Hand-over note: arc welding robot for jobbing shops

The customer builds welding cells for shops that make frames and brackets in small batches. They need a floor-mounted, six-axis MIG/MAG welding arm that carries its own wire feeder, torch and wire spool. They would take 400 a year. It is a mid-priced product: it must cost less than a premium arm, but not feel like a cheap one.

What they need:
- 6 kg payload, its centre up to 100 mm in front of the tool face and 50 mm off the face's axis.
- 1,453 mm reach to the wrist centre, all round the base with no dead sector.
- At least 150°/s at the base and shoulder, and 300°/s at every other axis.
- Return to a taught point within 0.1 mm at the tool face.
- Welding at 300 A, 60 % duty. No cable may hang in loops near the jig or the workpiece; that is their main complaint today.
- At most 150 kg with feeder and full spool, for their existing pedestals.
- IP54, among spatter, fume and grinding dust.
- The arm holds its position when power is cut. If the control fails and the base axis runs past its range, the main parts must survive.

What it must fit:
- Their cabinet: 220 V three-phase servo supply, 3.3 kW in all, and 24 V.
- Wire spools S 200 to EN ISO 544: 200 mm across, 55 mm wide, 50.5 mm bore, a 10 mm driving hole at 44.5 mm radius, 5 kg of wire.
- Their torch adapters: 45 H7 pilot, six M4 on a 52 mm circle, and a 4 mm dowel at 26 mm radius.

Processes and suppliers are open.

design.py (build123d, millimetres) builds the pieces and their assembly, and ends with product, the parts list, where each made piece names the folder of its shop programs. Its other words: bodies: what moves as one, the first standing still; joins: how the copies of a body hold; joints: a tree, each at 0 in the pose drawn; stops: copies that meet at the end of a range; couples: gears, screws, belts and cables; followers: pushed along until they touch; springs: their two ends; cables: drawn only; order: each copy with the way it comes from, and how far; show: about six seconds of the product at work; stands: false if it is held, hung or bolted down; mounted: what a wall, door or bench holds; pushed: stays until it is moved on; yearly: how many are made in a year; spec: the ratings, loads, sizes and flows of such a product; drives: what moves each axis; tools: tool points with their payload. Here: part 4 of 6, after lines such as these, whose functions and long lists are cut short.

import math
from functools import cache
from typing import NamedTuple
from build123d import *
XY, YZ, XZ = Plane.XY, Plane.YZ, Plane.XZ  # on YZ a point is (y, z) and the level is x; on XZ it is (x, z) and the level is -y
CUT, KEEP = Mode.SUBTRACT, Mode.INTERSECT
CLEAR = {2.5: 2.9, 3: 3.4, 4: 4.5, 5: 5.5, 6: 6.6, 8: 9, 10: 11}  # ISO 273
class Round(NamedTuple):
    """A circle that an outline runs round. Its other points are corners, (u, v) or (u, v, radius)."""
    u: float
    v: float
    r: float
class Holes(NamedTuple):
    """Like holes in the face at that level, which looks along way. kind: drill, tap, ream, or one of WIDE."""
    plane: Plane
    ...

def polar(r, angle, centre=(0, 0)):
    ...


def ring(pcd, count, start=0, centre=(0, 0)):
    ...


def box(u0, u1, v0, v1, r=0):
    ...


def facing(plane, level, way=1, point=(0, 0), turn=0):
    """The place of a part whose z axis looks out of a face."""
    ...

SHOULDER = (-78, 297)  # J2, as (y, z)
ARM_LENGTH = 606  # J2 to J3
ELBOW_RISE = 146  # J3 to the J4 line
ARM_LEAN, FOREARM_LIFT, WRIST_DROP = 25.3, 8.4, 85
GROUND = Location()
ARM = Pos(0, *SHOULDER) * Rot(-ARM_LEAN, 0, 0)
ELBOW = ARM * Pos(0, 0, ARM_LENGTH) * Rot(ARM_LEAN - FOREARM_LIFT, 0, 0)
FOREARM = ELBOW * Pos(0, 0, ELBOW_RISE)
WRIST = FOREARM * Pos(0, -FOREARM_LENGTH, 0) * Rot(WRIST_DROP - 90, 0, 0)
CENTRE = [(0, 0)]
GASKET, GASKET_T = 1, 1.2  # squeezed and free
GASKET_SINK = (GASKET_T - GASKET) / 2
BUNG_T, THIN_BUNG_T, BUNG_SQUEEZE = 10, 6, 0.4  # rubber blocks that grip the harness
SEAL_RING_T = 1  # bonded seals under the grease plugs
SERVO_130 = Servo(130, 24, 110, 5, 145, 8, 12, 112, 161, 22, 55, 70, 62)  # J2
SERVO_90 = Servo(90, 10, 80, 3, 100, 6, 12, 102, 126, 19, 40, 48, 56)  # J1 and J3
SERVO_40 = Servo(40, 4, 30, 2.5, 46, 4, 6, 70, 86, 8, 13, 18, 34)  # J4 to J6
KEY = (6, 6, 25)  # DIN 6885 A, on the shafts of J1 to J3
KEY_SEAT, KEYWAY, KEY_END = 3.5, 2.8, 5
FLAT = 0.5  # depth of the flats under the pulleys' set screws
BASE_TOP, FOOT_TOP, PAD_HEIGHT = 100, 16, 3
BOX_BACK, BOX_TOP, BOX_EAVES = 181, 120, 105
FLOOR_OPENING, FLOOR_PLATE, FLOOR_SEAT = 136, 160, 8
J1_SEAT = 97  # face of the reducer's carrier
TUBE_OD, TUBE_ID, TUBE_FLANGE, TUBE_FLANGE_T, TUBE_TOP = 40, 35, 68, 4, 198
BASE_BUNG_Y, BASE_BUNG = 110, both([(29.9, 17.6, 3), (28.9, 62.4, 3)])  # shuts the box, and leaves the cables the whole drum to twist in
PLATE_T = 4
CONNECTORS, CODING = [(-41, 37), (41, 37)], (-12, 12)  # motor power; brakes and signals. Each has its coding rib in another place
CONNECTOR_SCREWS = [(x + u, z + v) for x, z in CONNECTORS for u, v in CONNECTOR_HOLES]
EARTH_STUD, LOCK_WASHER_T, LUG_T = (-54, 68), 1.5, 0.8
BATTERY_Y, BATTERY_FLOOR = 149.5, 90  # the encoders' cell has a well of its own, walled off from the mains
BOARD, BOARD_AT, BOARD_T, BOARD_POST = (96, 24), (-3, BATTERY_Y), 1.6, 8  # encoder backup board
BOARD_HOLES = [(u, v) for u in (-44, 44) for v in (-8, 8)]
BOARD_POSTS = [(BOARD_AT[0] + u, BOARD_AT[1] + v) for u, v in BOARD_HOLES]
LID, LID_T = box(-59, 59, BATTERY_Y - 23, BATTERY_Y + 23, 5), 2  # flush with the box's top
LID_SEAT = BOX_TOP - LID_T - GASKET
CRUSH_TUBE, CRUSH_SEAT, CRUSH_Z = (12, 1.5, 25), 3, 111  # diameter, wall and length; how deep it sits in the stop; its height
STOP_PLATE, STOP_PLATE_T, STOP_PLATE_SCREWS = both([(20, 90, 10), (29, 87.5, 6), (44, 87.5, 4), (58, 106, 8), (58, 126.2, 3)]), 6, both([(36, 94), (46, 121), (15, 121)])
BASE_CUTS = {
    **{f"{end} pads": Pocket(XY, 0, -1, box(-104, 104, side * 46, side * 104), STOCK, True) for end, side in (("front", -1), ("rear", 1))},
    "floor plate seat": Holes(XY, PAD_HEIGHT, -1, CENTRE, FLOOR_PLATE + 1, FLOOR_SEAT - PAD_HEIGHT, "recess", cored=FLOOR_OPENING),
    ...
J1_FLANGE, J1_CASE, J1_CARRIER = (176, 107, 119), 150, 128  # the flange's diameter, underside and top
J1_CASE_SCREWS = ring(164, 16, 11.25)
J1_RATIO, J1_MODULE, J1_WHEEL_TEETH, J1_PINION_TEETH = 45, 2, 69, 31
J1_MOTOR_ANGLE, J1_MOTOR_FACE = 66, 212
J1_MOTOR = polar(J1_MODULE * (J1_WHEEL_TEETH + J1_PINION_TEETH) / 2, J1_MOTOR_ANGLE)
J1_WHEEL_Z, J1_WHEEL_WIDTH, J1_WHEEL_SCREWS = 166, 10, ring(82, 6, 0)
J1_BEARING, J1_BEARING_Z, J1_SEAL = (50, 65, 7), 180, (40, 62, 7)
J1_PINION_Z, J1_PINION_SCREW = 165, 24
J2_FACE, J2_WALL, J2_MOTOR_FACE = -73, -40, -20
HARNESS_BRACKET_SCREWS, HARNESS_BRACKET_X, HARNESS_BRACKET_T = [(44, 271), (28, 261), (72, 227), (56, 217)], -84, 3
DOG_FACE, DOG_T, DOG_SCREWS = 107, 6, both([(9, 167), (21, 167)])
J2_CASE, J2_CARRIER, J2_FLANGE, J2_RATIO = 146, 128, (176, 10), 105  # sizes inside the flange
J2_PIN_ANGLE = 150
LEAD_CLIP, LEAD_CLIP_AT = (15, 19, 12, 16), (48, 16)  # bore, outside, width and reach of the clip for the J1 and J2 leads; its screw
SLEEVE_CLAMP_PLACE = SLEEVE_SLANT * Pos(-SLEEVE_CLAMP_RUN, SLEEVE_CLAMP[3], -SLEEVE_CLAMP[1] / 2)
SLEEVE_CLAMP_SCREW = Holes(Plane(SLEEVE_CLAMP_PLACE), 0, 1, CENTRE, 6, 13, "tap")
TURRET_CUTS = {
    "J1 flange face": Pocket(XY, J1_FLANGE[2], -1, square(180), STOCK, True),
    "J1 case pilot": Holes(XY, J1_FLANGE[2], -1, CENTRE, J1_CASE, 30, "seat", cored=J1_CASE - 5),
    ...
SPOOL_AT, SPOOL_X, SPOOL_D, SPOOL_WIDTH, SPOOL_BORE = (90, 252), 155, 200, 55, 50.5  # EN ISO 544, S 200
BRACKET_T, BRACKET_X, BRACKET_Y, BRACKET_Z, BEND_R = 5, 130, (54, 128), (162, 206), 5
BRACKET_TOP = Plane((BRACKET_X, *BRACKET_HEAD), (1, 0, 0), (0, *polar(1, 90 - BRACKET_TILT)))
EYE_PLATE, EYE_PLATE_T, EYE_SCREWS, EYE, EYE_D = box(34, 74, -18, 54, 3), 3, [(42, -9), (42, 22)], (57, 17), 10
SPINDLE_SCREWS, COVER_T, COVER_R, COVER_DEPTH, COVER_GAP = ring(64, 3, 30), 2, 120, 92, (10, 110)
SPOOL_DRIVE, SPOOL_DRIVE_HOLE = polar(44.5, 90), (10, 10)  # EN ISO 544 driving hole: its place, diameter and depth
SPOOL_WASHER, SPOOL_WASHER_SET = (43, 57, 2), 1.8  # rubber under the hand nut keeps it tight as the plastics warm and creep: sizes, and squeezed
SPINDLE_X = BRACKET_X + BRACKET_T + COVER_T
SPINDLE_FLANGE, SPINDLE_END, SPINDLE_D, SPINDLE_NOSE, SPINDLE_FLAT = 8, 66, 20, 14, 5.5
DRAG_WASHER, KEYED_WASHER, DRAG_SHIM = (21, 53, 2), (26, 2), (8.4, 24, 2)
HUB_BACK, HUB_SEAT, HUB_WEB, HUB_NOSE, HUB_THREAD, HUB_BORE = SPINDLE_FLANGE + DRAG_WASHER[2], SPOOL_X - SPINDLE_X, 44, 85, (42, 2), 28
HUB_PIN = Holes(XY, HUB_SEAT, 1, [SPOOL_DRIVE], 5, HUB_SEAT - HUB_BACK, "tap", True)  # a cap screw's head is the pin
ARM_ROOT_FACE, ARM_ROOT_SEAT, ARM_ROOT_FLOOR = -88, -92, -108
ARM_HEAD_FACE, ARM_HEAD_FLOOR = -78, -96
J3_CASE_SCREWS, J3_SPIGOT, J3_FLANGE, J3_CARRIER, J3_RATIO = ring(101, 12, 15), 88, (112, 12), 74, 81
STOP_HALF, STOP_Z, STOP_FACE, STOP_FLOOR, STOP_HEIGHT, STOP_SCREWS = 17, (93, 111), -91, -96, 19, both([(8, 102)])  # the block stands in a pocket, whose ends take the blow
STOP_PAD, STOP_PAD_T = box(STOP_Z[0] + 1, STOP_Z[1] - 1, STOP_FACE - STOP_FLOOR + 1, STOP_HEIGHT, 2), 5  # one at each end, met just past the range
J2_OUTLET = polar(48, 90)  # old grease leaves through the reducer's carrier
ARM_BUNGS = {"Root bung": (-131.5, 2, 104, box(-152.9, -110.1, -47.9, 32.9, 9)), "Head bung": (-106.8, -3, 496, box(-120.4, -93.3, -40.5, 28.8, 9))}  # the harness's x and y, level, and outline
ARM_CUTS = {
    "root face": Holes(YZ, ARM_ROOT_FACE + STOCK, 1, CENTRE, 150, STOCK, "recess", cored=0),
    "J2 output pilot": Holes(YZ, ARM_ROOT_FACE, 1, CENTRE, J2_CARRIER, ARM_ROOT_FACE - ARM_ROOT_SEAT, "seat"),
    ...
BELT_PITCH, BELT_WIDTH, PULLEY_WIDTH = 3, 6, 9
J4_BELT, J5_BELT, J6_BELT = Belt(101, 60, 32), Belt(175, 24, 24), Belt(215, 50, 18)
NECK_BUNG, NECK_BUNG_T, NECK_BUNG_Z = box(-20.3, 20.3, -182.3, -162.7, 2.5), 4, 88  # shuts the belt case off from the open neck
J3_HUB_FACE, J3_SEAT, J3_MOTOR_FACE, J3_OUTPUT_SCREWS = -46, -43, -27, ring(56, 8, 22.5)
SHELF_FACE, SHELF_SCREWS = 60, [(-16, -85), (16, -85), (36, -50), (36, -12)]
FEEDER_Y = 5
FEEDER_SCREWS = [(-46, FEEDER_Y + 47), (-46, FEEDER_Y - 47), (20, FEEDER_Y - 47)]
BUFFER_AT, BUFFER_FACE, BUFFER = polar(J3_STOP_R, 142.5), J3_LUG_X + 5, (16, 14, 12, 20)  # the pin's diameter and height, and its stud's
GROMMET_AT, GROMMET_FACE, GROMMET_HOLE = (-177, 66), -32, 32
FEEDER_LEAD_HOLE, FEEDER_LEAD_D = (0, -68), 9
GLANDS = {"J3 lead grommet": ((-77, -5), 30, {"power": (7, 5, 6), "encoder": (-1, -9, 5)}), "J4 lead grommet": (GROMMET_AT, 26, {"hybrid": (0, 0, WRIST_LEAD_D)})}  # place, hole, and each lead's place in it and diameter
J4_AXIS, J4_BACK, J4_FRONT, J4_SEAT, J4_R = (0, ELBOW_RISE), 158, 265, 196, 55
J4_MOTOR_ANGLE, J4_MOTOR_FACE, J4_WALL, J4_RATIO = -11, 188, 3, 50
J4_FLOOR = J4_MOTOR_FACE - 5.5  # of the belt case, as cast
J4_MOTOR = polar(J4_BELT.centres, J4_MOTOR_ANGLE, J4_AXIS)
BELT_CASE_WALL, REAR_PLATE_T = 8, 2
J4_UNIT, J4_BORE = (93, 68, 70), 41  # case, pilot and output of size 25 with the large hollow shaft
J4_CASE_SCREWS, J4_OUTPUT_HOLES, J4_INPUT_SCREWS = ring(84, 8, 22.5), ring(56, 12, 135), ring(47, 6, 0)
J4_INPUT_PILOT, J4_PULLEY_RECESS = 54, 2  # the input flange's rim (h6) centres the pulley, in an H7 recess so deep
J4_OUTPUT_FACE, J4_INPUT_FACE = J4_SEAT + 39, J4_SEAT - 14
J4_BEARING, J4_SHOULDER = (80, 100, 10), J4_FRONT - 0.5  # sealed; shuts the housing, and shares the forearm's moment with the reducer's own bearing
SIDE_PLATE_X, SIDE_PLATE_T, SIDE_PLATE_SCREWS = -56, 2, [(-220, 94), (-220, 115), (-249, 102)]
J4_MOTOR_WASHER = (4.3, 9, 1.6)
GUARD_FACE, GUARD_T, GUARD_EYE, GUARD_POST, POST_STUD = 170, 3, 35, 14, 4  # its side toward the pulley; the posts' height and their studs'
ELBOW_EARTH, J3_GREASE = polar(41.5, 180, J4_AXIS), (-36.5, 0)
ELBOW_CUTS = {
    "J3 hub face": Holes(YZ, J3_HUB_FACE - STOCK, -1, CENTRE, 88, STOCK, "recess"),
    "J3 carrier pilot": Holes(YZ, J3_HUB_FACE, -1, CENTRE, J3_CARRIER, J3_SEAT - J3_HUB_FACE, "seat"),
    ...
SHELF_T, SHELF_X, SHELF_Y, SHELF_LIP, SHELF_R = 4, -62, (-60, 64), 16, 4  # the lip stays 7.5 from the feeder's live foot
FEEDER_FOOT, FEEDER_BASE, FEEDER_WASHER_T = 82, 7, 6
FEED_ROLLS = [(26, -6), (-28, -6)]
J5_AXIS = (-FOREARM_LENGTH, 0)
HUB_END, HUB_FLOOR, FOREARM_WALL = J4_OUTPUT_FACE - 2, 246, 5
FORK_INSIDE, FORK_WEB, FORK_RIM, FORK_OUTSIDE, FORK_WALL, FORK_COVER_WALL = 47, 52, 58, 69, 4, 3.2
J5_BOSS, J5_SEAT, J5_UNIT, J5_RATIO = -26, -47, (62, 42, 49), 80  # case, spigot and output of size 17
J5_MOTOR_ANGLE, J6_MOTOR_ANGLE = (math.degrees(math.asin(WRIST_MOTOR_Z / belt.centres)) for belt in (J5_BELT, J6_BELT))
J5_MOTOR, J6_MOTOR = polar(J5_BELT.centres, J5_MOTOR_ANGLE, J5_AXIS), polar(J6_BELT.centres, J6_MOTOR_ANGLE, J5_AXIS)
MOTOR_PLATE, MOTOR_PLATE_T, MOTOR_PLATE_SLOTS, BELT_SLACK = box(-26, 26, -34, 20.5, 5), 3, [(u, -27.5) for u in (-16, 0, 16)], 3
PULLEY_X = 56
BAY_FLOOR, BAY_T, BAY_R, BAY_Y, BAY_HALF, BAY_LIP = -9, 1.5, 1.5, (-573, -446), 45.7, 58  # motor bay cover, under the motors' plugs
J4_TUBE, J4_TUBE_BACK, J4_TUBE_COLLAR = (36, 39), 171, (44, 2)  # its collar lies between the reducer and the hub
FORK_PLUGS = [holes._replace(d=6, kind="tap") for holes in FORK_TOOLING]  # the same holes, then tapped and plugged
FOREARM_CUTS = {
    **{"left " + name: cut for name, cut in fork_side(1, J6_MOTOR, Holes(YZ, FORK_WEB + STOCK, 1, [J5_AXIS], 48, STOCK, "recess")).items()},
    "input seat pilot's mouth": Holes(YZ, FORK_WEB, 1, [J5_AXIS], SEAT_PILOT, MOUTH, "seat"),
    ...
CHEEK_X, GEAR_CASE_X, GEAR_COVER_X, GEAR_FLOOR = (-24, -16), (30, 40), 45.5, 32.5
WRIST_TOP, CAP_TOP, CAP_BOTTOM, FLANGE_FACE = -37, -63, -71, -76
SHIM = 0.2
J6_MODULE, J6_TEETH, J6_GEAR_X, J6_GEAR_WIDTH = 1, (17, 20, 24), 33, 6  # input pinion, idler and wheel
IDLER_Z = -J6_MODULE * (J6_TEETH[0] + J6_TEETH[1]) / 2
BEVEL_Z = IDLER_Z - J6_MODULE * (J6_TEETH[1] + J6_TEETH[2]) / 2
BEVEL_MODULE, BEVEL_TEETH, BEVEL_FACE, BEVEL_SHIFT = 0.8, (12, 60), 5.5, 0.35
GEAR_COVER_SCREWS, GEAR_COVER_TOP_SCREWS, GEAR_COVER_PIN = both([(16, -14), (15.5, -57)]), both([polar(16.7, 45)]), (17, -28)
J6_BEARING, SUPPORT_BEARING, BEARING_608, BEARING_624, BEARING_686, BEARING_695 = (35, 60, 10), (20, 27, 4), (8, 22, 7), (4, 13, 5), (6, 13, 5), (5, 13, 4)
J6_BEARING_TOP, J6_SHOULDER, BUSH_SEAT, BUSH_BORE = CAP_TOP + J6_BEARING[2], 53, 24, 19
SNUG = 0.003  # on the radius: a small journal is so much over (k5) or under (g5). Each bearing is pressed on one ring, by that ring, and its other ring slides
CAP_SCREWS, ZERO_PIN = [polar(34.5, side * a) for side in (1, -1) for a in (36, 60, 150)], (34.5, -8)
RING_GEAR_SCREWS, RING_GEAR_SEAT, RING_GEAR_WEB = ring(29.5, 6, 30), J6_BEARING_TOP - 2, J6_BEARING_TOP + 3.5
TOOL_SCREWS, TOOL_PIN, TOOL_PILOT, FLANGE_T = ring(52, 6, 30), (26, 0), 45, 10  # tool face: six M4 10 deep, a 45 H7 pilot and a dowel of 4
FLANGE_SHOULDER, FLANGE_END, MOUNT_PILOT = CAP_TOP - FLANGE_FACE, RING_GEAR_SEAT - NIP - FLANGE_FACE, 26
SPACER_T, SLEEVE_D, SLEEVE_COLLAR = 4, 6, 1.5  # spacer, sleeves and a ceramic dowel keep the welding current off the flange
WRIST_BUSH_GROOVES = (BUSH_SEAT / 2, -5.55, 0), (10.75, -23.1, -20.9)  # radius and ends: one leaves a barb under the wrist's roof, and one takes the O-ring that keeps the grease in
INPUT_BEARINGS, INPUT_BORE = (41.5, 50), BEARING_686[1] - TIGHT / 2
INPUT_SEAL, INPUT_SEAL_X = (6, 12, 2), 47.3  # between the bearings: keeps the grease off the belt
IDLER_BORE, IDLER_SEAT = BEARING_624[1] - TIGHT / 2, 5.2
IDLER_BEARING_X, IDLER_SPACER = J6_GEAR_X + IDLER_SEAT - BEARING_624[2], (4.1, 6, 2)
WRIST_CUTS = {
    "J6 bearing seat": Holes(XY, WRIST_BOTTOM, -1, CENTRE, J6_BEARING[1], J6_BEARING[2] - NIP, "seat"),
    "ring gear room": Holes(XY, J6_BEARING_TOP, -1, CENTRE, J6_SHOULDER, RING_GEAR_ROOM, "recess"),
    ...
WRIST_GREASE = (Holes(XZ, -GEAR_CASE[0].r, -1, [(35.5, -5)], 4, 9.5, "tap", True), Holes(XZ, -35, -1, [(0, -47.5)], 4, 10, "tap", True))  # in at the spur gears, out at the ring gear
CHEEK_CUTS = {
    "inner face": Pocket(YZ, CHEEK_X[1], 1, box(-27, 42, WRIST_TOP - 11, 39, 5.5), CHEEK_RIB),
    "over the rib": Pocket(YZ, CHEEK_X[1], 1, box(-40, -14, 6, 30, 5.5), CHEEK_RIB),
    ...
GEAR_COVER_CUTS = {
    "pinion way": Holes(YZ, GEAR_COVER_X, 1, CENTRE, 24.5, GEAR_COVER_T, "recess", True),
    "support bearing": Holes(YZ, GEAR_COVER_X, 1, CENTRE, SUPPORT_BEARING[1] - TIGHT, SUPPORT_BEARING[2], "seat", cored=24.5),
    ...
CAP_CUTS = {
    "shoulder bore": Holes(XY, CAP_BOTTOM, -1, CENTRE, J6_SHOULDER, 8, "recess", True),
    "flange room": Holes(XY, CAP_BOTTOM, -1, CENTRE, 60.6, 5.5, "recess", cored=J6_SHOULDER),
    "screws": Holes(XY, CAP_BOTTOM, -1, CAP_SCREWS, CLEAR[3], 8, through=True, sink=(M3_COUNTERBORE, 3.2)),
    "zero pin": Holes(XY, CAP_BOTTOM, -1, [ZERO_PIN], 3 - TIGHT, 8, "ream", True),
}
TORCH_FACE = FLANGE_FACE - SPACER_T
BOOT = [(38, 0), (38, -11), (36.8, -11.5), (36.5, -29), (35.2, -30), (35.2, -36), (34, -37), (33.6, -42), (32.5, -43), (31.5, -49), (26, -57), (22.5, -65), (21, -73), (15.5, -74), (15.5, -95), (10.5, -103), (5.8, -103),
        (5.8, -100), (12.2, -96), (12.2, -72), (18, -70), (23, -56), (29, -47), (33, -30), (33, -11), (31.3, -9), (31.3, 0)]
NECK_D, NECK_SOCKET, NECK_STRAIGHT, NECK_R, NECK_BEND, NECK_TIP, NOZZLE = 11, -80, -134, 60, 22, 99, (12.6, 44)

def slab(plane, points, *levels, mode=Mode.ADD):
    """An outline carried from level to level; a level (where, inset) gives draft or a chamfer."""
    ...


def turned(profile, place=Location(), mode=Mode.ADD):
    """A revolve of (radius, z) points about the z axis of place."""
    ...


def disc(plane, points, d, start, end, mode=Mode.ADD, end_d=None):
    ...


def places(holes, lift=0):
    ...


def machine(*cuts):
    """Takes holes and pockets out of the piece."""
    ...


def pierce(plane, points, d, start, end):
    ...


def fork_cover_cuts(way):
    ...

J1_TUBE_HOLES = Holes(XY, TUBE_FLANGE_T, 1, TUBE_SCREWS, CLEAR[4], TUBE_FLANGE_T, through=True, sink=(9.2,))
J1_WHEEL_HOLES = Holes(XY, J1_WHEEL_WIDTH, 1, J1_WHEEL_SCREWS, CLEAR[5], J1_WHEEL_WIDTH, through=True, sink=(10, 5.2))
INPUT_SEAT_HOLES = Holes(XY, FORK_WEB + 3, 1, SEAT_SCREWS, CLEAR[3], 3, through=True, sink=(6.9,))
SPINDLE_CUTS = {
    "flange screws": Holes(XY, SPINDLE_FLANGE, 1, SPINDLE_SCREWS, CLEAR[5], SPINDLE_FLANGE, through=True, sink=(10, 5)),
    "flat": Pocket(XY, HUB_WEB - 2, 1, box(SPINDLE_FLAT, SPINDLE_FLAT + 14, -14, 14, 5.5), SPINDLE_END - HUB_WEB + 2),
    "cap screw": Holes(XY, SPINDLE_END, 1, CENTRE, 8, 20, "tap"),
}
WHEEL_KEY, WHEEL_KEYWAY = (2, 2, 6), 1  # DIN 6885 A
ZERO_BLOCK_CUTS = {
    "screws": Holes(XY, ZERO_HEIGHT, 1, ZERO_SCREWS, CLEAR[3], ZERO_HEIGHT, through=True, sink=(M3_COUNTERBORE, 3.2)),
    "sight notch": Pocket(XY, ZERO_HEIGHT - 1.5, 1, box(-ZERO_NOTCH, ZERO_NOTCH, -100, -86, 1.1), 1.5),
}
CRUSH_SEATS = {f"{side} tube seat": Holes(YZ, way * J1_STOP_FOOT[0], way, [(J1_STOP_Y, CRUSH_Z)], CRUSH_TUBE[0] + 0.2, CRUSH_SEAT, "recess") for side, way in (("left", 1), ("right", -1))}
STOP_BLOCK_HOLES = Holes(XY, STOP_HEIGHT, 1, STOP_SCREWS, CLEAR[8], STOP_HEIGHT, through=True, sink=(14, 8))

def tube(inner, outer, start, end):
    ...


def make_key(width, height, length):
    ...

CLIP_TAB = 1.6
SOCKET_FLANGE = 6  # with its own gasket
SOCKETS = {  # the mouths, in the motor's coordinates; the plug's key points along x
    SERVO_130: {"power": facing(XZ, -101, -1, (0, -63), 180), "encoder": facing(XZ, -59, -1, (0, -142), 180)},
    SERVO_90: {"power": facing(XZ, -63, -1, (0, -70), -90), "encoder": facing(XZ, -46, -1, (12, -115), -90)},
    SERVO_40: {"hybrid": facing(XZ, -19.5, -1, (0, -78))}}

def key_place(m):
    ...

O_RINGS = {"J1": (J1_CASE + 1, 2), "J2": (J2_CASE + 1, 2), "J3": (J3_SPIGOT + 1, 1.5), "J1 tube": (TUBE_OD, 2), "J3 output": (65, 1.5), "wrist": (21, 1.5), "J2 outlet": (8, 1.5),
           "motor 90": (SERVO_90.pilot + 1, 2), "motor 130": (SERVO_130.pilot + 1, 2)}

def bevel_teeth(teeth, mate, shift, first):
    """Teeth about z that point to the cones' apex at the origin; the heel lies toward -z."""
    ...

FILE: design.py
def make_bevel_pinion():
    teeth, heel, toe = bevel_teeth(*BEVEL_TEETH, BEVEL_SHIFT, 0)
    wheel, shoulder, tail = J6_GEAR_X + J6_GEAR_WIDTH, BEARING_608[2] + SHIM - GEAR_FLOOR, SHIM - GEAR_CASE_X[1]
    head_r, tail_r = BEARING_608[0] / 2 + SNUG, BEARING_695[0] / 2 + SNUG
    with BuildPart() as pinion:
        turned([(0, toe[1] + 0.4), (toe[0] - 0.07, toe[1] + 0.4), (heel[0] + 0.07, heel[1] - 0.4), (5.2, heel[1] - 0.8), (5.2, shoulder), (head_r, shoulder), (head_r, -wheel), (3.5, -wheel - 0.5),
                (3.5, tail), (tail_r, tail), (tail_r, tail - 3.7), (tail_r - 0.3, tail - 4), (0, tail - 4)])
        add(teeth)
        add(make_key(*WHEEL_KEY).moved(WHEEL_KEY_PLACE), mode=CUT)
    return pinion.part


WHEEL_KEY_PLACE = Pos(BEARING_608[0] / 2 - 1.2, 0, -J6_GEAR_X - J6_GEAR_WIDTH / 2 + 0.3)


# ---------------------------------------------------------------- belts and pulleys
PULLEYS = {  # teeth, bore, and the ends that have a flange: one pulley of each pair is open toward the cover, so the slack belt slides on
    "J4 pulley": (J4_BELT.pulley, J4_BORE, (0, 1)), "J4 motor pulley": (J4_BELT.motor, SERVO_40.shaft, ()),
    "J5 pulley": (J5_BELT.pulley, SERVO_40.shaft, (1,)), "J5 motor pulley": (J5_BELT.motor, SERVO_40.shaft, (0, 1)),
    "J6 pulley": (J6_BELT.pulley, BEARING_686[0], (0,)), "J6 motor pulley": (J6_BELT.motor, SERVO_40.shaft, (0, 1))}


def pulley_tap(teeth, bore):
    r = teeth * BELT_PITCH / (2 * math.pi)
    return Holes(YZ, r, 1, [(0, PULLEY_WIDTH / 2)], 3, r - bore / 2 + 0.3, "tap", True)


@cache
def make_pulley(teeth, bore, flanges):
    r = teeth * BELT_PITCH / (2 * math.pi) - 0.38
    flange = 2 * r + 3.6
    grooves = [polar(at, 360 * k / teeth + math.degrees(across / r)) for k in range(teeth) for at, across in ((r, -1.15), (r - 1.28, -0.7), (r - 1.28, 0.7), (r, 1.15))]
    with BuildPart() as pulley:
        slab(XY, grooves, 0, PULLEY_WIDTH)
        for end in flanges:
            disc(XY, CENTRE, flange, end * (PULLEY_WIDTH - 1), end * (PULLEY_WIDTH - 1) + 1)
        if teeth == J6_BELT.pulley:
            disc(XY, CENTRE, 8, -1, 0)  # bears on the inner ring
        pierce(XY, CENTRE, bore, -1, PULLEY_WIDTH)
        if teeth == J4_BELT.pulley:
            rim = PULLEY_WIDTH + J4_PULLEY_RECESS
            disc(XY, CENTRE, flange, PULLEY_WIDTH, rim)
            machine(Holes(XY, rim, 1, CENTRE, J4_INPUT_PILOT, J4_PULLEY_RECESS, "seat"))
            pierce(XY, J4_INPUT_SCREWS, CLEAR[3], 0, PULLEY_WIDTH)
        else:
            machine(pulley_tap(teeth, bore))
    return pulley.part


def make_belt(belt):
    (r1, r2), c = belt.radii, belt.centres
    a = math.asin((r1 - r2) / c)
    run, wrap = c * math.cos(a), r2 * (math.pi - 2 * a)

    def along(s, h):
        if s < run:
            return (r1 + h) * math.sin(a) + s * math.cos(a), (r1 + h) * math.cos(a) - s * math.sin(a)
        if s < run + wrap:
            return polar(r2 + h, 90 - math.degrees(a + (s - run) / r2), (c, 0))
        if s < 2 * run + wrap:
            return c + (r2 + h) * math.sin(a) - (s - run - wrap) * math.cos(a), -(r2 + h) * math.cos(a) - (s - run - wrap) * math.sin(a)
        return polar(r1 + h, math.degrees(a - (s - 2 * run - wrap) / r1) - 90)

    with BuildPart() as loop:
        slab(XY, [Round(0, 0, r1 + 0.8), Round(c, 0, r2 + 0.8)], -BELT_WIDTH / 2, BELT_WIDTH / 2)
        slab(XY, [along((k + 0.5) * BELT_PITCH + s, h) for k in range(belt.teeth) for s, h in ((-1.05, -0.36), (-0.55, -1.5), (0.55, -1.5), (1.05, -0.36))], -BELT_WIDTH, BELT_WIDTH, mode=CUT)
    return loop.part


# ---------------------------------------------------------------- welding equipment
def make_wire_feeder():
    """Four-roll feeder with its pancake motor; the origin lies on the wire's line."""
    foot = FEEDER_FOOT - ELBOW_RISE
    with BuildPart() as feeder:
        slab(XY, [(-53.5, -58, 6), (28, -58, 6), (28, -36, 6), (8, -20, 6), (-12, 58, 6), (-53.5, 58, 6)], foot, (foot + FEEDER_BASE, 0.5))
        slab(YZ, [(-36, foot + 2), (30, foot + 2, 6), (53, -38, 18), (53, 32, 4), (-56, 32, 4), (-56, -38, 14)], -13, 8, (11, 2))
        turned([(0, -12), (56, -12), (56, -33, 3), (46, -34), (45, -39, 2), (0, -39)], facing(YZ, 0, 1, (0, -2)))  # motor
        for at, d in (((0, 3), 36), ((-22, 0), 26), ((23, 0), 24), ((0, -16), 28)):
            disc(YZ, [at], d, -38, -42, end_d=d - 4)
        disc(YZ, [(-22, -1), (0, -1), (23, -1)], 14, -41, -45, end_d=11)
        for y in (-48, 43):
            turned([(0, 30), (5, 30), (5, 39), (7, 40), (7.5, 62, 1), (0, 62)], Pos(0, y, 0))  # pressure adjuster
        disc(YZ, FEED_ROLLS, 30, 10, 13)
        disc(YZ, FEED_ROLLS, 24, 10, 19, end_d=22)  # roll hubs
        disc(YZ, [(y, 19) for y, _ in FEED_ROLLS], 10, 14, 18, end_d=9)  # pins of the pressure rolls
        disc(YZ, [(0, 9)], 7, 10, 17)  # the arms' pivot
        slab(YZ, box(-46, 44, foot + 16, -24, 9), 10, (13, 1.5))  # cover of the gears
        for way in (1, -1):
            slab(YZ, box(way * 4, way * 50, 12, 28, 4), 10, (15, 1))  # pressure arms
        disc(XZ, CENTRE, 14, -59, -50)
        disc(XZ, CENTRE, 9, 50, 90)
        slab(XY, box(-5, 5, -87, -68, 1), -11, -2)  # welding lead's terminal
        pierce(XY, [(x, y - FEEDER_Y) for x, y in FEEDER_SCREWS], 8, foot, foot + FEEDER_BASE)
        pierce(XZ, CENTRE, 2.5, -60, 91)
    return feeder.part


def make_spool():
    r, w = SPOOL_D / 2, SPOOL_WIDTH
    with BuildPart() as spool:
        turned([(SPOOL_BORE / 2, 0), (r, 0), (r, 3), (28, 3), (28, w - 4), (r, w - 4), (r, w), (r - 2, w), (r - 2, w - 1.5), (55, w - 1.5), (55, w), (SPOOL_BORE / 2, w)])
        for k in range(24):
            slab(XY.rotated((0, 0, 15 * k)), box(54, r - 1, -0.7, 0.7), w - 2, w)  # ribs
        for k in range(6):
            window = [(*polar(at, 30 + 60 * k + a), edge) for at, a, edge in ((30, 4, 0), (52, 2.5, 0), (58.5, 30, 51), (52, 57.5, 0), (30, 56, 0), (33.5, 30, 0))]
            slab(XY, window, w - 4, w + 1, mode=CUT)
            slab(XY, window, -1, 3, mode=CUT)
        d, depth = SPOOL_DRIVE_HOLE
        disc(XY, [SPOOL_DRIVE], d + 5, 0, depth + 2)
        pierce(XY, [SPOOL_DRIVE], d, 0, depth)
    return spool.part


def make_welding_wire():
    d, depth = SPOOL_DRIVE_HOLE
    with BuildPart() as wire:
        turned(tube(56, SPOOL_D - 5, 3, SPOOL_WIDTH - 4))
        pierce(XY, [SPOOL_DRIVE], d + 5, 0, depth + 2)
    return wire.part


TORCH_PLATE, TORCH_CLAMP = 8, Holes(YZ, -12, -1, [(0, -90)], 4, 7.5, "tap", True)
NECK_FLAT = 4.5  # on the neck's shank and in its socket: it clocks the bend
NECK_KEY = box(-NECK_D / 2 - 1, -NECK_FLAT, -5, 5)


def make_torch_mount():
    """Collision sensor: a sprung seat with a switch, and a coupling in which the torch cable turns."""
    with BuildPart() as mount:
        turned([(10, 3), (MOUNT_PILOT / 2 - 0.5, 3), (MOUNT_PILOT / 2 - 0.02, 2.5), (MOUNT_PILOT / 2 - 0.02, 0), (33, 0), (33, -TORCH_PLATE), (21, -TORCH_PLATE), (21, -54), (17, -62), (12, -70), (12, -96),
                (NECK_D / 2, -96), (NECK_D / 2, NECK_SOCKET), (3, NECK_SOCKET), (3, -50), (10, -50)])
        slab(XY, NECK_KEY, -95, NECK_SOCKET)
        pierce(XY, TOOL_SCREWS, SLEEVE_D + 0.1, -TORCH_PLATE, 0)
        pierce(XY, [TOOL_PIN], 4.1, -4, 0)
        machine(TORCH_CLAMP)
    return mount.part


def make_torch_boot():
    with BuildPart() as boot:
        turned(BOOT)
        for quarter in range(4):
            slab(XZ.rotated((0, 0, 90 * quarter - 10)), box(-9, 9, -7, -3), 36.6, 40, mode=CUT)
            pierce(XZ.rotated((0, 0, 90 * quarter - 10)), [(0, -7)], 2.5, 34.5, 40)
        pierce(YZ, TORCH_CLAMP.points, 3, -17, -11)
    return boot.part


def make_torch_neck():
    """Swan neck with liner, contact tip and gas nozzle."""
    bend = Pos(0, NECK_R, NECK_STRAIGHT)
    tip = bend * Rot(NECK_BEND, 0, 0) * Pos(0, -NECK_R, -NECK_TIP)
    with BuildPart() as neck:
        turned(tube(4, NECK_D, NECK_STRAIGHT, NECK_SOCKET))
        slab(XY, NECK_KEY, -96, NECK_SOCKET, mode=CUT)
        add(Solid.revolve(XY.offset(NECK_STRAIGHT) * Face(Wire.make_circle(NECK_D / 2), [Wire.make_circle(2)]), NECK_BEND, Axis(bend.position, (1, 0, 0))))
        turned([(0.6, -1.5), (2, -1.5), (3, 2), (3, 16), (5.2, 16), (5.2, 0), (NOZZLE[0] / 2, 0), (NOZZLE[0] / 2, NOZZLE[1]), (NECK_D / 2, NOZZLE[1] + 1), (NECK_D / 2, NECK_TIP), (2, NECK_TIP), (2, 24), (0.6, 22)], tip)
    return neck.part


# ---------------------------------------------------------------- where the copies stand
def seated(frame, holes, lift=0):
    """Screws in a set of holes, their heads lift in front of the face."""
    return [frame * place for place in places(holes, lift)]


def sunk(frame, holes, lift=0):
    return seated(frame, holes, lift - holes.sink[1])


def standing(frame, points, level, way=1):
    return [frame * facing(XY, level, way, p) for p in points]


def set_screw(frame, tip, length, z, way=1):
    return frame * facing(YZ, way * (tip + length), way, (0, z))


PLATE_BACK = BOX_BACK + GASKET + PLATE_T
J1_TUBE_AT = Pos(0, 0, J1_SEAT - TUBE_FLANGE_T)
J1_WHEEL_AT = Rot(0, 0, J1_MOTOR_ANGLE)
J1_PINION_TURN = J1_MOTOR_ANGLE + 180 + 180 / J1_PINION_TEETH
J1_PINION_AT = facing(XY, J1_PINION_Z, 1, J1_MOTOR, J1_PINION_TURN)
J1_MOTOR_AT = facing(XY, J1_MOTOR_FACE, -1, J1_MOTOR)
J1_ROTOR_AT = J1_MOTOR_AT * Rot(0, 0, -J1_PINION_TURN)
J2_REDUCER_AT = facing(YZ, J2_FACE, -1, SHOULDER)
J2_MOTOR_AT = facing(YZ, J2_MOTOR_FACE, -1, SHOULDER, 180)
J3_REDUCER_AT = ARM * facing(YZ, ARM_HEAD_FACE, 1, (0, ARM_LENGTH))
J3_MOTOR_AT = ELBOW * facing(YZ, J3_MOTOR_FACE, -1, turn=90)
J4_REDUCER_AT = ELBOW * facing(XZ, J4_SEAT, 1, J4_AXIS)
J4_PULLEY_LEVEL = J4_INPUT_FACE - PULLEY_WIDTH
J4_TURNS, J5_TURNS, J6_TURNS = ([angle + phase for phase in belt.phases] for angle, belt in ((J4_MOTOR_ANGLE, J4_BELT), (J5_MOTOR_ANGLE, J5_BELT), (J6_MOTOR_ANGLE, J6_BELT)))
J6_INPUT_TURN = min((180 + WRIST_DROP + 360 * k / J6_TEETH[0] for k in range(J6_TEETH[0])), key=lambda turn: abs(math.remainder(turn - J6_TURNS[0], 360 / J6_BELT.pulley)))
J4_PULLEY_AT = ELBOW * facing(XZ, J4_PULLEY_LEVEL, 1, J4_AXIS, J4_TURNS[0])
J5_PULLEY_AT = FOREARM * facing(YZ, -PULLEY_X - PULLEY_WIDTH, 1, J5_AXIS, J5_TURNS[0])
J6_INPUT_AT = FOREARM * facing(YZ, 0, 1, J5_AXIS, J6_INPUT_TURN)
J6_PULLEY_AT = J6_INPUT_AT * Pos(0, 0, PULLEY_X)
J4_MOTOR_AT = ELBOW * facing(XZ, J4_MOTOR_FACE, -1, J4_MOTOR)

J5_MOTOR_AT, J6_MOTOR_AT = FOREARM * facing(YZ, -FORK_WEB, -1, J5_MOTOR), FOREARM * facing(YZ, FORK_WEB, 1, J6_MOTOR, 180)  # sockets downward
MOTOR_PULLEYS = {
    4: ELBOW * facing(XZ, J4_PULLEY_LEVEL, 1, J4_MOTOR, J4_TURNS[1]),
    5: FOREARM * facing(YZ, -PULLEY_X - PULLEY_WIDTH, 1, J5_MOTOR, J5_TURNS[1]),
    6: FOREARM * facing(YZ, PULLEY_X, 1, J6_MOTOR, J6_TURNS[1])}
MOTORS = {  # servo, the body that carries it, its place and its rotor's
    1: (SERVO_90, "turret", J1_MOTOR_AT, J1_ROTOR_AT),
    2: (SERVO_130, "turret", J2_MOTOR_AT, J2_MOTOR_AT),
    3: (SERVO_90, "elbow", J3_MOTOR_AT, J3_MOTOR_AT),
    4: (SERVO_40, "elbow", J4_MOTOR_AT, J4_MOTOR_AT * Rot(0, 0, -J4_TURNS[1])),
    5: (SERVO_40, "forearm", J5_MOTOR_AT, J5_MOTOR_AT * Rot(0, 0, -J5_TURNS[1])),
    6: (SERVO_40, "forearm", J6_MOTOR_AT, J6_MOTOR_AT * Rot(0, 0, 180 + J6_TURNS[1]))}
J5_REDUCER_AT = FOREARM * facing(YZ, J5_SEAT, 1, J5_AXIS)
J6_SEAT_AT = FOREARM * facing(YZ, 0, 1, J5_AXIS)
IDLER_AT, BEVEL_AT = WRIST * facing(YZ, 0, 1, (0, IDLER_Z), 90 + 180 / J6_TEETH[1]), WRIST * facing(YZ, 0, 1, (0, BEVEL_Z), 90)
BEVEL_PINION_AT = WRIST * facing(YZ, 0, -1, (0, BEVEL_Z), -90)
FLANGE_AT, TORCH_AT = WRIST * Pos(0, 0, FLANGE_FACE), WRIST * Pos(0, 0, TORCH_FACE)
SPINDLE_AT, SPOOL_PLACE = facing(YZ, SPINDLE_X, 1, SPOOL_AT), facing(YZ, SPOOL_X, 1, SPOOL_AT)
STOP_BLOCK_AT, ZERO_BLOCK_AT = ARM * facing(YZ, STOP_FLOOR), Pos(0, 0, BASE_TOP)
EARTH_AT, ELBOW_EARTH_AT = facing(XZ, PLATE_T - PLATE_BACK, 1, EARTH_STUD, 90), ELBOW * facing(XZ, J4_FLOOR + ELBOW_CUTS["earth screw"].sink[1], -1, ELBOW_EARTH, 180)
SHELF_AT, BOARD_PLACE = ELBOW * Pos(0, 0, SHELF_FACE), Pos(*BOARD_AT, BATTERY_FLOOR + BOARD_POST)
LEAD_CLIP_PLACE = Pos(*LEAD_CLIP_AT, J1_MOTOR_FACE)
CHEEK_PINS_AT = seated(WRIST, WRIST_CUTS["cheek pins"], -WRIST_CUTS["cheek pins"].depth)


def small_grease_ports(lift=0):
    return [place for name in ("right grease ports", "left grease ports", "J2 vent", "J1 vent") for place in sunk(GROUND, TURRET_CUTS[name], lift)]


def j3_grease_ports(lift=0):
    return {"lower arm": sunk(ARM, ARM_CUTS["J3 grease outlet"], lift), "elbow": sunk(ELBOW, ELBOW_CUTS["J3 grease inlet"], lift)}


def o_ring_at(frame, name, level, way):
    return frame * Pos(0, 0, level - way * 0.4 * O_RINGS[name][1])


def motor_screws(axis):
    m, _, at, _ = MOTORS[axis]
    return standing(at, ring(m.pcd, 4, 45), MOTOR_PLATE_T) if m is SERVO_40 else standing(at, ring(m.pcd, 4, 45), -m.flange, -1)


BEARINGS = {  # sizes, place, the body of the inner ring and of the outer
    "Centre gear": (J1_BEARING, Pos(0, 0, J1_BEARING_Z), "J1 centre gear", "turret"),
    "J4 support": (J4_BEARING, FOREARM * facing(XZ, J4_SHOULDER - J4_BEARING[2]), "forearm", "elbow"),
    "Wrist support": (SUPPORT_BEARING, WRIST * facing(YZ, GEAR_COVER_X - SUPPORT_BEARING[2]), "forearm", "wrist"),
    "Input nose": (BEARING_686, J6_SEAT_AT * Pos(0, 0, INPUT_BEARINGS[0]), "J6 input", "forearm"),
    "Input pulley": (BEARING_686, J6_SEAT_AT * Pos(0, 0, INPUT_BEARINGS[1]), "J6 input", "forearm"),
    "Idler": (BEARING_624, IDLER_AT * Pos(0, 0, IDLER_BEARING_X), "wrist", "J6 idler"),
    "Pinion head": (BEARING_608, BEVEL_AT * Pos(0, 0, GEAR_FLOOR - BEARING_608[2]), "J6 pinion", "wrist"),
    "Pinion tail": (BEARING_695, BEVEL_AT * Pos(0, 0, GEAR_CASE_X[1]), "J6 pinion", "wrist"),
    "Flange": (J6_BEARING, WRIST * Pos(0, 0, CAP_TOP), "flange", "wrist")}

CAP, BUTTON, FLUSH, GRUB = "ISO4762", "ISO7380", "ISO10642", "ISO4026"
SCREWS = {  # standard, thread, length, body, places
    "Guide tube screw": (FLUSH, 4, 12, "base", seated(J1_TUBE_AT, J1_TUBE_HOLES)),
    "Floor plate screw": (BUTTON, 4, 8, "base", seated(GROUND, BASE_CUTS["floor plate screws"], 2)),
    "J1 carrier screw": (CAP, 8, 35, "base", sunk(GROUND, BASE_CUTS["carrier screws"])),
    "Lid screw": (BUTTON, 4, 8, "base", seated(GROUND, BASE_CUTS["lid screws"], GASKET + LID_T)),
    "Stop plate screw": (CAP, 5, 16, "base", seated(GROUND, BASE_CUTS["stop plate screws"], STOP_PLATE_T)),
    "Zero block screw": (CAP, 3, 8, "base", sunk(ZERO_BLOCK_AT, ZERO_BLOCK_CUTS["screws"])),
    "Connector plate screw": (CAP, 4, 12, "base", seated(GROUND, BASE_CUTS["connector plate screws"], GASKET + PLATE_T + LOCK_WASHER_T)),
    "Socket screw": (CAP, 4, 10, "base", [facing(XZ, -PLATE_BACK - SOCKET_FLANGE, -1, p) for p in CONNECTOR_SCREWS]),
    "Earth screw": (CAP, 6, 12, "base", [facing(XZ, -PLATE_BACK, -1, EARTH_STUD)]),
    "Board screw": (CAP, 3, 6, "base", standing(BOARD_PLACE, BOARD_HOLES, BOARD_T)),
    "Bonding screw": (BUTTON, 6, 8, "base", sunk(GROUND, BASE_CUTS["bonding screw"], LOCK_WASHER_T)),
    "J1 wheel screw": (CAP, 5, 12, "J1 centre gear", sunk(J1_WHEEL_AT * Pos(0, 0, J1_WHEEL_Z), J1_WHEEL_HOLES)),
    "J1 pinion screw": (GRUB, 5, 6, "J1 rotor", [set_screw(J1_PINION_AT, SERVO_90.shaft / 2 - KEY_SEAT + KEY[1], 6, J1_PINION_SCREW)]),
    "J1 case screw": (CAP, 6, 25, "turret", standing(GROUND, J1_CASE_SCREWS, J1_FLANGE[1], -1)),
    "J1 motor screw": (CAP, 6, 20, "turret", motor_screws(1)),
    "Grease plug": (BUTTON, 6, 8, "turret", small_grease_ports(SEAL_RING_T)),
    "J2 grease plug": (BUTTON, 8, 10, "turret", sunk(GROUND, TURRET_CUTS["J2 grease port"], SEAL_RING_T)),
    "Dog screw": (CAP, 6, 16, "turret", seated(GROUND, TURRET_CUTS["dog screws"], DOG_T)),
    "Lead clip screw": (CAP, 5, 10, "turret", [LEAD_CLIP_PLACE * Pos(0, 0, CLIP_TAB)]),
    "Sleeve clamp screw": (CAP, 6, 12, "turret", seated(GROUND, SLEEVE_CLAMP_SCREW, CLIP_TAB)),
    "Harness bracket screw": (BUTTON, 4, 10, "turret", seated(GROUND, TURRET_CUTS["harness bracket screws"], HARNESS_BRACKET_T)),
    "J2 case screw": (CAP, 6, 25, "turret", seated(GROUND, TURRET_CUTS["J2 case screws"], J2_FLANGE[1])),
    "J2 motor screw": (CAP, 8, 20, "turret", motor_screws(2)),
    "J2 gear screw": (GRUB, 5, 5, "J2 rotor", [set_screw(J2_MOTOR_AT, SERVO_130.shaft / 2, 5, 15, -1)]),
    "Spool bracket screw": (CAP, 6, 12, "turret", seated(GROUND, TURRET_CUTS["spool bracket screws"], BRACKET_T)),
    "Eye plate screw": (FLUSH, 4, 8, "turret", standing(Location(BRACKET_TOP), EYE_SCREWS, EYE_PLATE_T)),
    "Spindle screw": (CAP, 5, 10, "turret", sunk(SPINDLE_AT, SPINDLE_CUTS["flange screws"])),
    "Spool cap screw": (CAP, 8, 20, "turret", seated(SPINDLE_AT, SPINDLE_CUTS["cap screw"], DRAG_SHIM[2])),
    "Spool drive pin": (CAP, 5, 8, "spool", seated(SPINDLE_AT, HUB_PIN)),
    "J2 output screw": (CAP, 8, 30, "lower arm", seated(ARM, ARM_CUTS["J2 output screws"]._replace(level=ARM_ROOT_FLOOR, way=-1))),
    "Stop block screw": (CAP, 8, 25, "lower arm", sunk(STOP_BLOCK_AT, STOP_BLOCK_HOLES)),
    "J2 outlet plug": (BUTTON, 6, 8, "lower arm", seated(ARM, ARM_CUTS["J2 grease outlet"], SEAL_RING_T)),
    "J3 outlet plug": (BUTTON, 6, 8, "lower arm", j3_grease_ports(SEAL_RING_T)["lower arm"]),
    "J3 inlet plug": (BUTTON, 6, 8, "elbow", j3_grease_ports(SEAL_RING_T)["elbow"]),
    "J3 case screw": (CAP, 5, 20, "lower arm", seated(ARM, ARM_CUTS["J3 case screws"], J3_FLANGE[1])),
    "J3 output screw": (CAP, 6, 16, "elbow", sunk(ELBOW, ELBOW_CUTS["J3 output screws"])),
    "J3 motor screw": (CAP, 6, 20, "elbow", motor_screws(3)),
    "J3 gear screw": (GRUB, 5, 5, "J3 rotor", [set_screw(J3_MOTOR_AT, SERVO_90.shaft / 2, 5, 15, -1)]),
    "J4 case screw": (CAP, 4, 16, "elbow", sunk(ELBOW, ELBOW_CUTS["J4 case screws"])),
    "J4 motor screw": (BUTTON, 4, 10, "elbow", sunk(ELBOW, ELBOW_CUTS["J4 motor screws"], J4_MOTOR_WASHER[2])),
    "J4 pulley screw": (BUTTON, 3, 12, "J4 input", standing(J4_PULLEY_AT, J4_INPUT_SCREWS, 0, -1)),
    "Guard screw": (BUTTON, 3, 8, "elbow", sunk(ELBOW, ELBOW_CUTS["guard posts"], GUARD_POST + GUARD_T)),
    "J4 top plug": (BUTTON, 8, 8, "elbow", sunk(ELBOW, ELBOW_CUTS["J4 top plug"])),
    "Elbow earth screw": (CAP, 4, 10, "elbow", [ELBOW_EARTH_AT * Pos(0, 0, LOCK_WASHER_T + LUG_T)]),
    "Rear plate screw": (CAP, 3, 8, "elbow", seated(ELBOW, ELBOW_CUTS["rear plate screws"], GASKET + REAR_PLATE_T)),
    "Side plate screw": (BUTTON, 3, 6, "elbow", seated(ELBOW, ELBOW_CUTS["side plate screws"], SIDE_PLATE_T)),
    "Shelf screw": (CAP, 6, 12, "elbow", seated(ELBOW, ELBOW_CUTS["shelf screws"], SHELF_T)),
    "Feeder screw": (CAP, 5, 35, "elbow", standing(ELBOW, FEEDER_SCREWS, FEEDER_FOOT + FEEDER_BASE + FEEDER_WASHER_T)),
    "J4 output screw": (CAP, 4, 20, "forearm", seated(FOREARM, FOREARM_CUTS["J4 output screws"]._replace(level=HUB_FLOOR, way=1))),
    "Fork plug": (GRUB, 6, 6, "forearm", [place for holes in FORK_PLUGS for place in seated(FOREARM, holes, 0.5)]),
    "J5 case screw": (CAP, 3, 10, "forearm", sunk(FOREARM, FOREARM_CUTS["J5 case screws"])),
    "Input seat screw": (FLUSH, 3, 8, "forearm", seated(J6_SEAT_AT, INPUT_SEAT_HOLES)),
    "J5 motor screw": (BUTTON, 4, 8, "forearm", motor_screws(5)),
    "J6 motor screw": (BUTTON, 4, 8, "forearm", motor_screws(6)),
    "J5 plate screw": (BUTTON, 4, 8, "forearm", seated(FOREARM, FOREARM_CUTS["right motor plate screws"], MOTOR_PLATE_T)),
    "J6 plate screw": (BUTTON, 4, 8, "forearm", seated(FOREARM, FOREARM_CUTS["left motor plate screws"], MOTOR_PLATE_T)),
    "Bay cover screw": (BUTTON, 3, 6, "forearm", seated(FOREARM, FOREARM_CUTS["bay cover screws"], BAY_T)),
    "Left cover screw": (CAP, 3, 10, "forearm", sunk(FOREARM, fork_cover_cuts(1)["screws"])),
    "Right cover screw": (CAP, 3, 10, "forearm", sunk(FOREARM, fork_cover_cuts(-1)["screws"])),
    **{f"J{axis} motor pulley screw": (GRUB, 3, length, f"J{axis} rotor", [set_screw(MOTOR_PULLEYS[axis], SERVO_40.shaft / 2 - FLAT, length, PULLEY_WIDTH / 2)]) for axis, length in ((4, 8), (5, 5), (6, 3))},
    "J5 pulley screw": (GRUB, 3, 5, "J5 input", [set_screw(J5_PULLEY_AT, SERVO_40.shaft / 2 - FLAT, 5, PULLEY_WIDTH / 2)]),
    "J6 pulley screw": (GRUB, 3, 16, "J6 input", [set_screw(J6_PULLEY_AT, BEARING_686[0] / 2 - FLAT, 16, PULLEY_WIDTH / 2)]),
    "J5 output screw": (CAP, 3, 8, "wrist", sunk(WRIST, CHEEK_CUTS["output screws"])),
    "Cheek screw": (CAP, 4, 25, "wrist", sunk(WRIST, WRIST_CUTS["cheek screws"])),
    "Gear cover screw": (CAP, 3, 8, "wrist", sunk(WRIST, GEAR_COVER_CUTS["screws"])),
    "Gear cover top screw": (CAP, 2.5, 8, "wrist", sunk(WRIST, GEAR_COVER_CUTS["top screws"])),
    "Cap screw": (CAP, 3, 10, "wrist", sunk(WRIST, CAP_CUTS["screws"])),
    "J6 grease plug": (GRUB, 4, 6, "wrist", [place for holes in WRIST_GREASE for place in seated(WRIST, holes)]),
    "Ring gear screw": (CAP, 2.5, 10, "flange", standing(WRIST, RING_GEAR_SCREWS, RING_GEAR_WEB)),
    "Torch screw": (CAP, 4, 20, "flange", standing(TORCH_AT, TOOL_SCREWS, -TORCH_PLATE - SLEEVE_COLLAR, -1)),
    "Neck screw": (GRUB, 4, 6, "flange", [set_screw(TORCH_AT, NECK_FLAT, 6, TORCH_CLAMP.points[0][1], -1)]),
}

BODIES = {
    "base": {
        "Base": [GROUND],
        "J1 guide tube": [J1_TUBE_AT],
        "Guide tube O-ring": [Pos(0, 0, J1_SEAT + 1.3)],
        "Base bung": [facing(XZ, -BASE_BUNG_Y)],
        "Bonding lock washer": sunk(GROUND, BASE_CUTS["bonding screw"]),
        "J1 reducer carrier": [GROUND],
        "Floor plate": [Pos(0, 0, FLOOR_SEAT - 2)],
        "Lid gasket": [Pos(0, 0, LID_SEAT - GASKET_SINK)],
        "Box lid": [Pos(0, 0, LID_SEAT + GASKET)],
        "Stop plate": [Pos(0, 0, BOX_TOP)],
        "Zero block": [ZERO_BLOCK_AT],
        "Connector gasket": [facing(XZ, -BOX_BACK - GASKET - GASKET_SINK)],
        "Connector plate": [facing(XZ, -PLATE_BACK)],
        "Plate lock washer": seated(GROUND, BASE_CUTS["connector plate screws"], GASKET + PLATE_T),
        **{f"{name} {part}": [facing(XZ, -PLATE_BACK, -1, at, 180)] for name, at in zip(("Connector", "Signal"), CONNECTORS) for part in ("socket", "hood")},
        "Board post": standing(GROUND, BOARD_POSTS, BATTERY_FLOOR),
        "Backup board": [BOARD_PLACE],
        "Earth lock washer": [EARTH_AT],
        "Earth lug": [EARTH_AT * Pos(0, 0, LOCK_WASHER_T)],
        "Earth nut": [EARTH_AT * Pos(0, 0, LOCK_WASHER_T + LUG_T)],
    },
    "J1 stop": {"J1 stop": [GROUND], "Crush tube": [place for seat in CRUSH_SEATS.values() for place in seated(GROUND, seat, -CRUSH_SEAT)]},
    "turret": {
        "Turret": [GROUND],
        "J1 reducer case": [GROUND],
        "J1 case O-ring": [o_ring_at(GROUND, "J1", J1_FLANGE[2], 1)],
        "J1 seal": [Pos(0, 0, J1_BEARING_Z + J1_BEARING[2] + 8) * Rot(180, 0, 0)],
        "J1 motor O-ring": [o_ring_at(J1_MOTOR_AT, "motor 90", 0, 1)],
        "Grease plug seal": small_grease_ports(),
        "J2 grease plug seal": sunk(GROUND, TURRET_CUTS["J2 grease port"]),
        "J1 dog": [facing(XZ, DOG_FACE)],
        "Lead clip": [LEAD_CLIP_PLACE],
        "Sleeve clamp": [SLEEVE_CLAMP_PLACE],
        "Harness bracket": [facing(YZ, HARNESS_BRACKET_X - HARNESS_BRACKET_T)],
        "J2 reducer case": [J2_REDUCER_AT],
        "J2 case pin": [place * Rot(0, 0, -J2_PIN_ANGLE) for place in seated(GROUND, TURRET_CUTS["J2 case pin"], -TURRET_CUTS["J2 case pin"].depth)],
        "J2 case O-ring": [o_ring_at(J2_REDUCER_AT, "J2", 0, -1)],
        "J2 motor O-ring": [o_ring_at(J2_MOTOR_AT, "motor 130", 0, 1)],
        "Spool bracket": [GROUND],
        "Eye plate": [Location(BRACKET_TOP)],
        "Conduit bushing": [Location(BRACKET_TOP) * Pos(*EYE)],
        "Spool cover": [SPINDLE_AT * Pos(0, 0, -COVER_T)],
        "Spool spindle": [SPINDLE_AT],
        "Drag shim": [SPINDLE_AT * Pos(0, 0, SPINDLE_END)],
        "Drag washer": [SPINDLE_AT * Pos(0, 0, SPINDLE_FLANGE)],
        "Keyed washer": [SPINDLE_AT * Pos(0, 0, HUB_WEB)],
        "Drag spring": [SPINDLE_AT * Pos(0, 0, HUB_WEB + KEYED_WASHER[1])],
    },
    "spool": {"Spool hub": [SPINDLE_AT], "Hub plug": [SPINDLE_AT * Pos(0, 0, HUB_NOSE)], "Spool": [SPOOL_PLACE], "Welding wire": [SPOOL_PLACE], "Spool cap": [SPOOL_PLACE * Pos(0, 0, SPOOL_WIDTH + SPOOL_WASHER_SET)],
              "Spool washer": [SPOOL_PLACE * Pos(0, 0, SPOOL_WIDTH + (SPOOL_WASHER_SET - SPOOL_WASHER[2]) / 2)]},
    "lower arm": {
        "Lower arm": [ARM],
        "J2 reducer carrier": [ARM * facing(YZ, J2_FACE, -1)],
        "J2 outlet O-ring": [o_ring_at(ARM * facing(YZ, ARM_ROOT_SEAT, -1, J2_OUTLET), "J2 outlet", 0, 1)],
        "J2 outlet seal": seated(ARM, ARM_CUTS["J2 grease outlet"]),
        "Stop block": [STOP_BLOCK_AT],
        "Stop pad": [STOP_BLOCK_AT * facing(YZ, x) for x in (STOP_HALF, -STOP_HALF - STOP_PAD_T)],
        "J3 outlet seal": j3_grease_ports()["lower arm"],
        **{name: [ARM * Pos(0, 0, z)] for name, (_, _, z, _) in ARM_BUNGS.items()},
        "End cap": [ARM * facing(YZ, ARM_HEAD_FLOOR, 1, (0, ARM_LENGTH))],
        "J3 reducer case": [J3_REDUCER_AT],
        "J3 case O-ring": [o_ring_at(J3_REDUCER_AT, "J3", 0, -1)],
    },
    "elbow": {
        "Elbow housing": [ELBOW],
        "J3 reducer carrier": [ELBOW * facing(YZ, ARM_HEAD_FACE)],
        "J3 output O-ring": [o_ring_at(ELBOW * facing(YZ, J3_SEAT), "J3 output", 0, 1)],
        "J4 motor washer": sunk(ELBOW, ELBOW_CUTS["J4 motor screws"]),
        "J3 motor O-ring": [o_ring_at(J3_MOTOR_AT, "motor 90", 0, 1)],
        "Buffer": [ELBOW * facing(YZ, BUFFER_FACE, -1, BUFFER_AT)],
        "Harness grommet": [ELBOW * facing(YZ, GROMMET_FACE, -1, GROMMET_AT)],
        "J4 reducer housing": [J4_REDUCER_AT],
        "J3 inlet seal": j3_grease_ports()["elbow"],
        **{name: seated(ELBOW, ELBOW_CUTS[f"hole for the {name}"]) for name in GLANDS},
        "Neck bung": [ELBOW * Pos(0, 0, NECK_BUNG_Z)],
        "J4 belt": [ELBOW * facing(XZ, J4_PULLEY_LEVEL + PULLEY_WIDTH / 2, 1, J4_AXIS, J4_MOTOR_ANGLE)],
        "Guard post": sunk(ELBOW, ELBOW_CUTS["guard posts"]),
        "Pulley guard": [ELBOW * facing(XZ, GUARD_FACE - GUARD_T)],
        "Elbow earth lock washer": [ELBOW_EARTH_AT],
        "Elbow earth lug": [ELBOW_EARTH_AT * Pos(0, 0, LOCK_WASHER_T)],
        "Rear gasket": [ELBOW * facing(XZ, J4_BACK - GASKET - GASKET_SINK)],
        "Rear plate": [ELBOW * facing(XZ, J4_BACK - GASKET - REAR_PLATE_T)],
        "Torch cable grommet": [ELBOW * facing(XZ, J4_BACK - GASKET, -1, J4_AXIS)],
        "Side plate": [ELBOW * facing(YZ, SIDE_PLATE_X - SIDE_PLATE_T)],
        "Feeder shelf": [SHELF_AT],
        "Feeder lead grommet": standing(SHELF_AT, [FEEDER_LEAD_HOLE], SHELF_T),
        "Feeder insulator": standing(SHELF_AT, FEEDER_SCREWS, SHELF_T),
        "Feeder washer": standing(ELBOW, FEEDER_SCREWS, FEEDER_FOOT + FEEDER_BASE),
        "Wire feeder": [ELBOW * Pos(0, FEEDER_Y, ELBOW_RISE)],
    },
    "forearm": {
        "Forearm": [FOREARM],
        "J4 reducer output": [J4_REDUCER_AT],
        "J4 guide tube": [FOREARM * facing(XZ, J4_TUBE_BACK)],
        "Forearm bung": [FOREARM * facing(XZ, -BAY_Y[1] - THIN_BUNG_T)],
        "J5 reducer case": [J5_REDUCER_AT],
        "J6 input seat": [J6_SEAT_AT],
        "J6 input seal": [J6_SEAT_AT * Pos(0, 0, INPUT_SEAL_X)],
        "Motor plate": [FOREARM * facing(YZ, -FORK_WEB - MOTOR_PLATE_T, 1, J5_MOTOR), FOREARM * facing(YZ, FORK_WEB, 1, J6_MOTOR)],
        "J5 belt": [FOREARM * facing(YZ, -PULLEY_X - PULLEY_WIDTH / 2, 1, J5_AXIS, J5_MOTOR_ANGLE)],
        "J6 belt": [FOREARM * facing(YZ, PULLEY_X + PULLEY_WIDTH / 2, 1, J5_AXIS, J6_MOTOR_ANGLE)],
        "Bay cover": [FOREARM * Pos(0, 0, BAY_FLOOR - BAY_T)],
        "Bay seal": [FOREARM * Pos(0, 0, BAY_FLOOR - BAY_T)],
        "Fork gasket": [FOREARM * facing(YZ, x - GASKET_SINK) for x in (FORK_RIM, -FORK_RIM - GASKET)],
        "Left fork cover": [FOREARM],
        "Right fork cover": [FOREARM],
    },

    "wrist": {
        "Wrist body": [WRIST],
        "Wrist cheek": [WRIST],
        "J5 reducer output": [WRIST * facing(YZ, J5_SEAT)],
        "Gear cover": [WRIST],
        "Gear gasket": [WRIST * facing(YZ, GEAR_CASE_X[1])],
        "Idler spacer": [IDLER_AT * Pos(0, 0, J6_GEAR_X + IDLER_SEAT)],
        "Gear cover pin": [WRIST * facing(YZ, GEAR_CASE_X[1] - 5, 1, GEAR_COVER_PIN)],
        "Idler pin": [IDLER_AT],
        "Bearing cap": [WRIST],
        "Zero pin": standing(WRIST, [ZERO_PIN], CAP_TOP, -1),
        "Wrist bush": [WRIST * Pos(0, 0, WRIST_TOP)],
        "Wrist O-ring": [WRIST * Pos(0, 0, WRIST_TOP + sum(WRIST_BUSH_GROOVES[1][1:]) / 2)],
        "Cheek pin": [CHEEK_PINS_AT[0]],
        "Cheek diamond pin": [CHEEK_PINS_AT[1] * Rot(0, 0, 90)],
        "J5 zero pin": seated(WRIST, CHEEK_CUTS["zero pin"], -CHEEK_CUTS["zero pin"].depth),
    },
    "flange": {
        "Tool flange": [FLANGE_AT],
        "Ring gear": [WRIST * Pos(0, 0, BEVEL_Z)],
        "Ring gear shim": [WRIST * Pos(0, 0, J6_BEARING_TOP)],
        "Tool pin": standing(TORCH_AT, [TOOL_PIN], -3),
        "Insulating spacer": [TORCH_AT],
        "Torch mount": [TORCH_AT],
        "Torch sleeve": standing(TORCH_AT, TOOL_SCREWS, -TORCH_PLATE, -1),
        "Torch boot": [TORCH_AT],
        "Torch neck": [TORCH_AT],
    },
    "J1 centre gear": {"J1 reducer centre shaft": [J1_WHEEL_AT], "J1 wheel": [J1_WHEEL_AT * Pos(0, 0, J1_WHEEL_Z)]},
    "J1 rotor": {"J1 pinion": [J1_PINION_AT], "J1 key": [J1_ROTOR_AT * key_place(SERVO_90)]},
    "J2 rotor": {"J2 input gear": [J2_MOTOR_AT], "J2 key": [J2_MOTOR_AT * key_place(SERVO_130)]},
    "J3 rotor": {"J3 input gear": [J3_MOTOR_AT], "J3 key": [J3_MOTOR_AT * key_place(SERVO_90)]},
    "J4 input": {"J4 reducer input": [J4_REDUCER_AT * Rot(0, 0, J4_TURNS[0])], "J4 pulley": [J4_PULLEY_AT]},
    "J5 input": {"J5 reducer input": [J5_REDUCER_AT * Rot(0, 0, J5_TURNS[0])], "J5 pulley": [J5_PULLEY_AT]},
    "J6 input": {"J6 input shaft": [J6_INPUT_AT], "J6 pulley": [J6_PULLEY_AT]},
    "J6 idler": {"J6 idler": [IDLER_AT * Pos(0, 0, J6_GEAR_X)]},
    "J6 pinion": {"Bevel pinion": [BEVEL_PINION_AT], "Pinion shim": [BEVEL_PINION_AT * Pos(0, 0, BEARING_608[2] - GEAR_FLOOR)], "Tail shim": [BEVEL_PINION_AT * Pos(0, 0, -GEAR_CASE_X[1])],
                  "J6 wheel": [BEVEL_AT * Pos(0, 0, J6_GEAR_X)], "J6 wheel key": [BEVEL_PINION_AT * WHEEL_KEY_PLACE]},
    **{f"J{axis} rotor": {f"J{axis} motor pulley": [at]} for axis, at in MOTOR_PULLEYS.items()},
}
for axis, (m, body, at, rotor_at) in MOTORS.items():
    BODIES[body] |= {f"J{axis} {part}": [at] for part in ("stator", "brake", "encoder")} | {f"J{axis} {kind} plug": [at * mouth] for kind, mouth in SOCKETS[m].items()}
    BODIES[f"J{axis} rotor"][f"J{axis} rotor"] = [rotor_at]
for name, (_, at, inner, outer) in BEARINGS.items():
    BODIES[inner][f"{name} inner ring"] = BODIES[outer][f"{name} outer ring"] = [at]
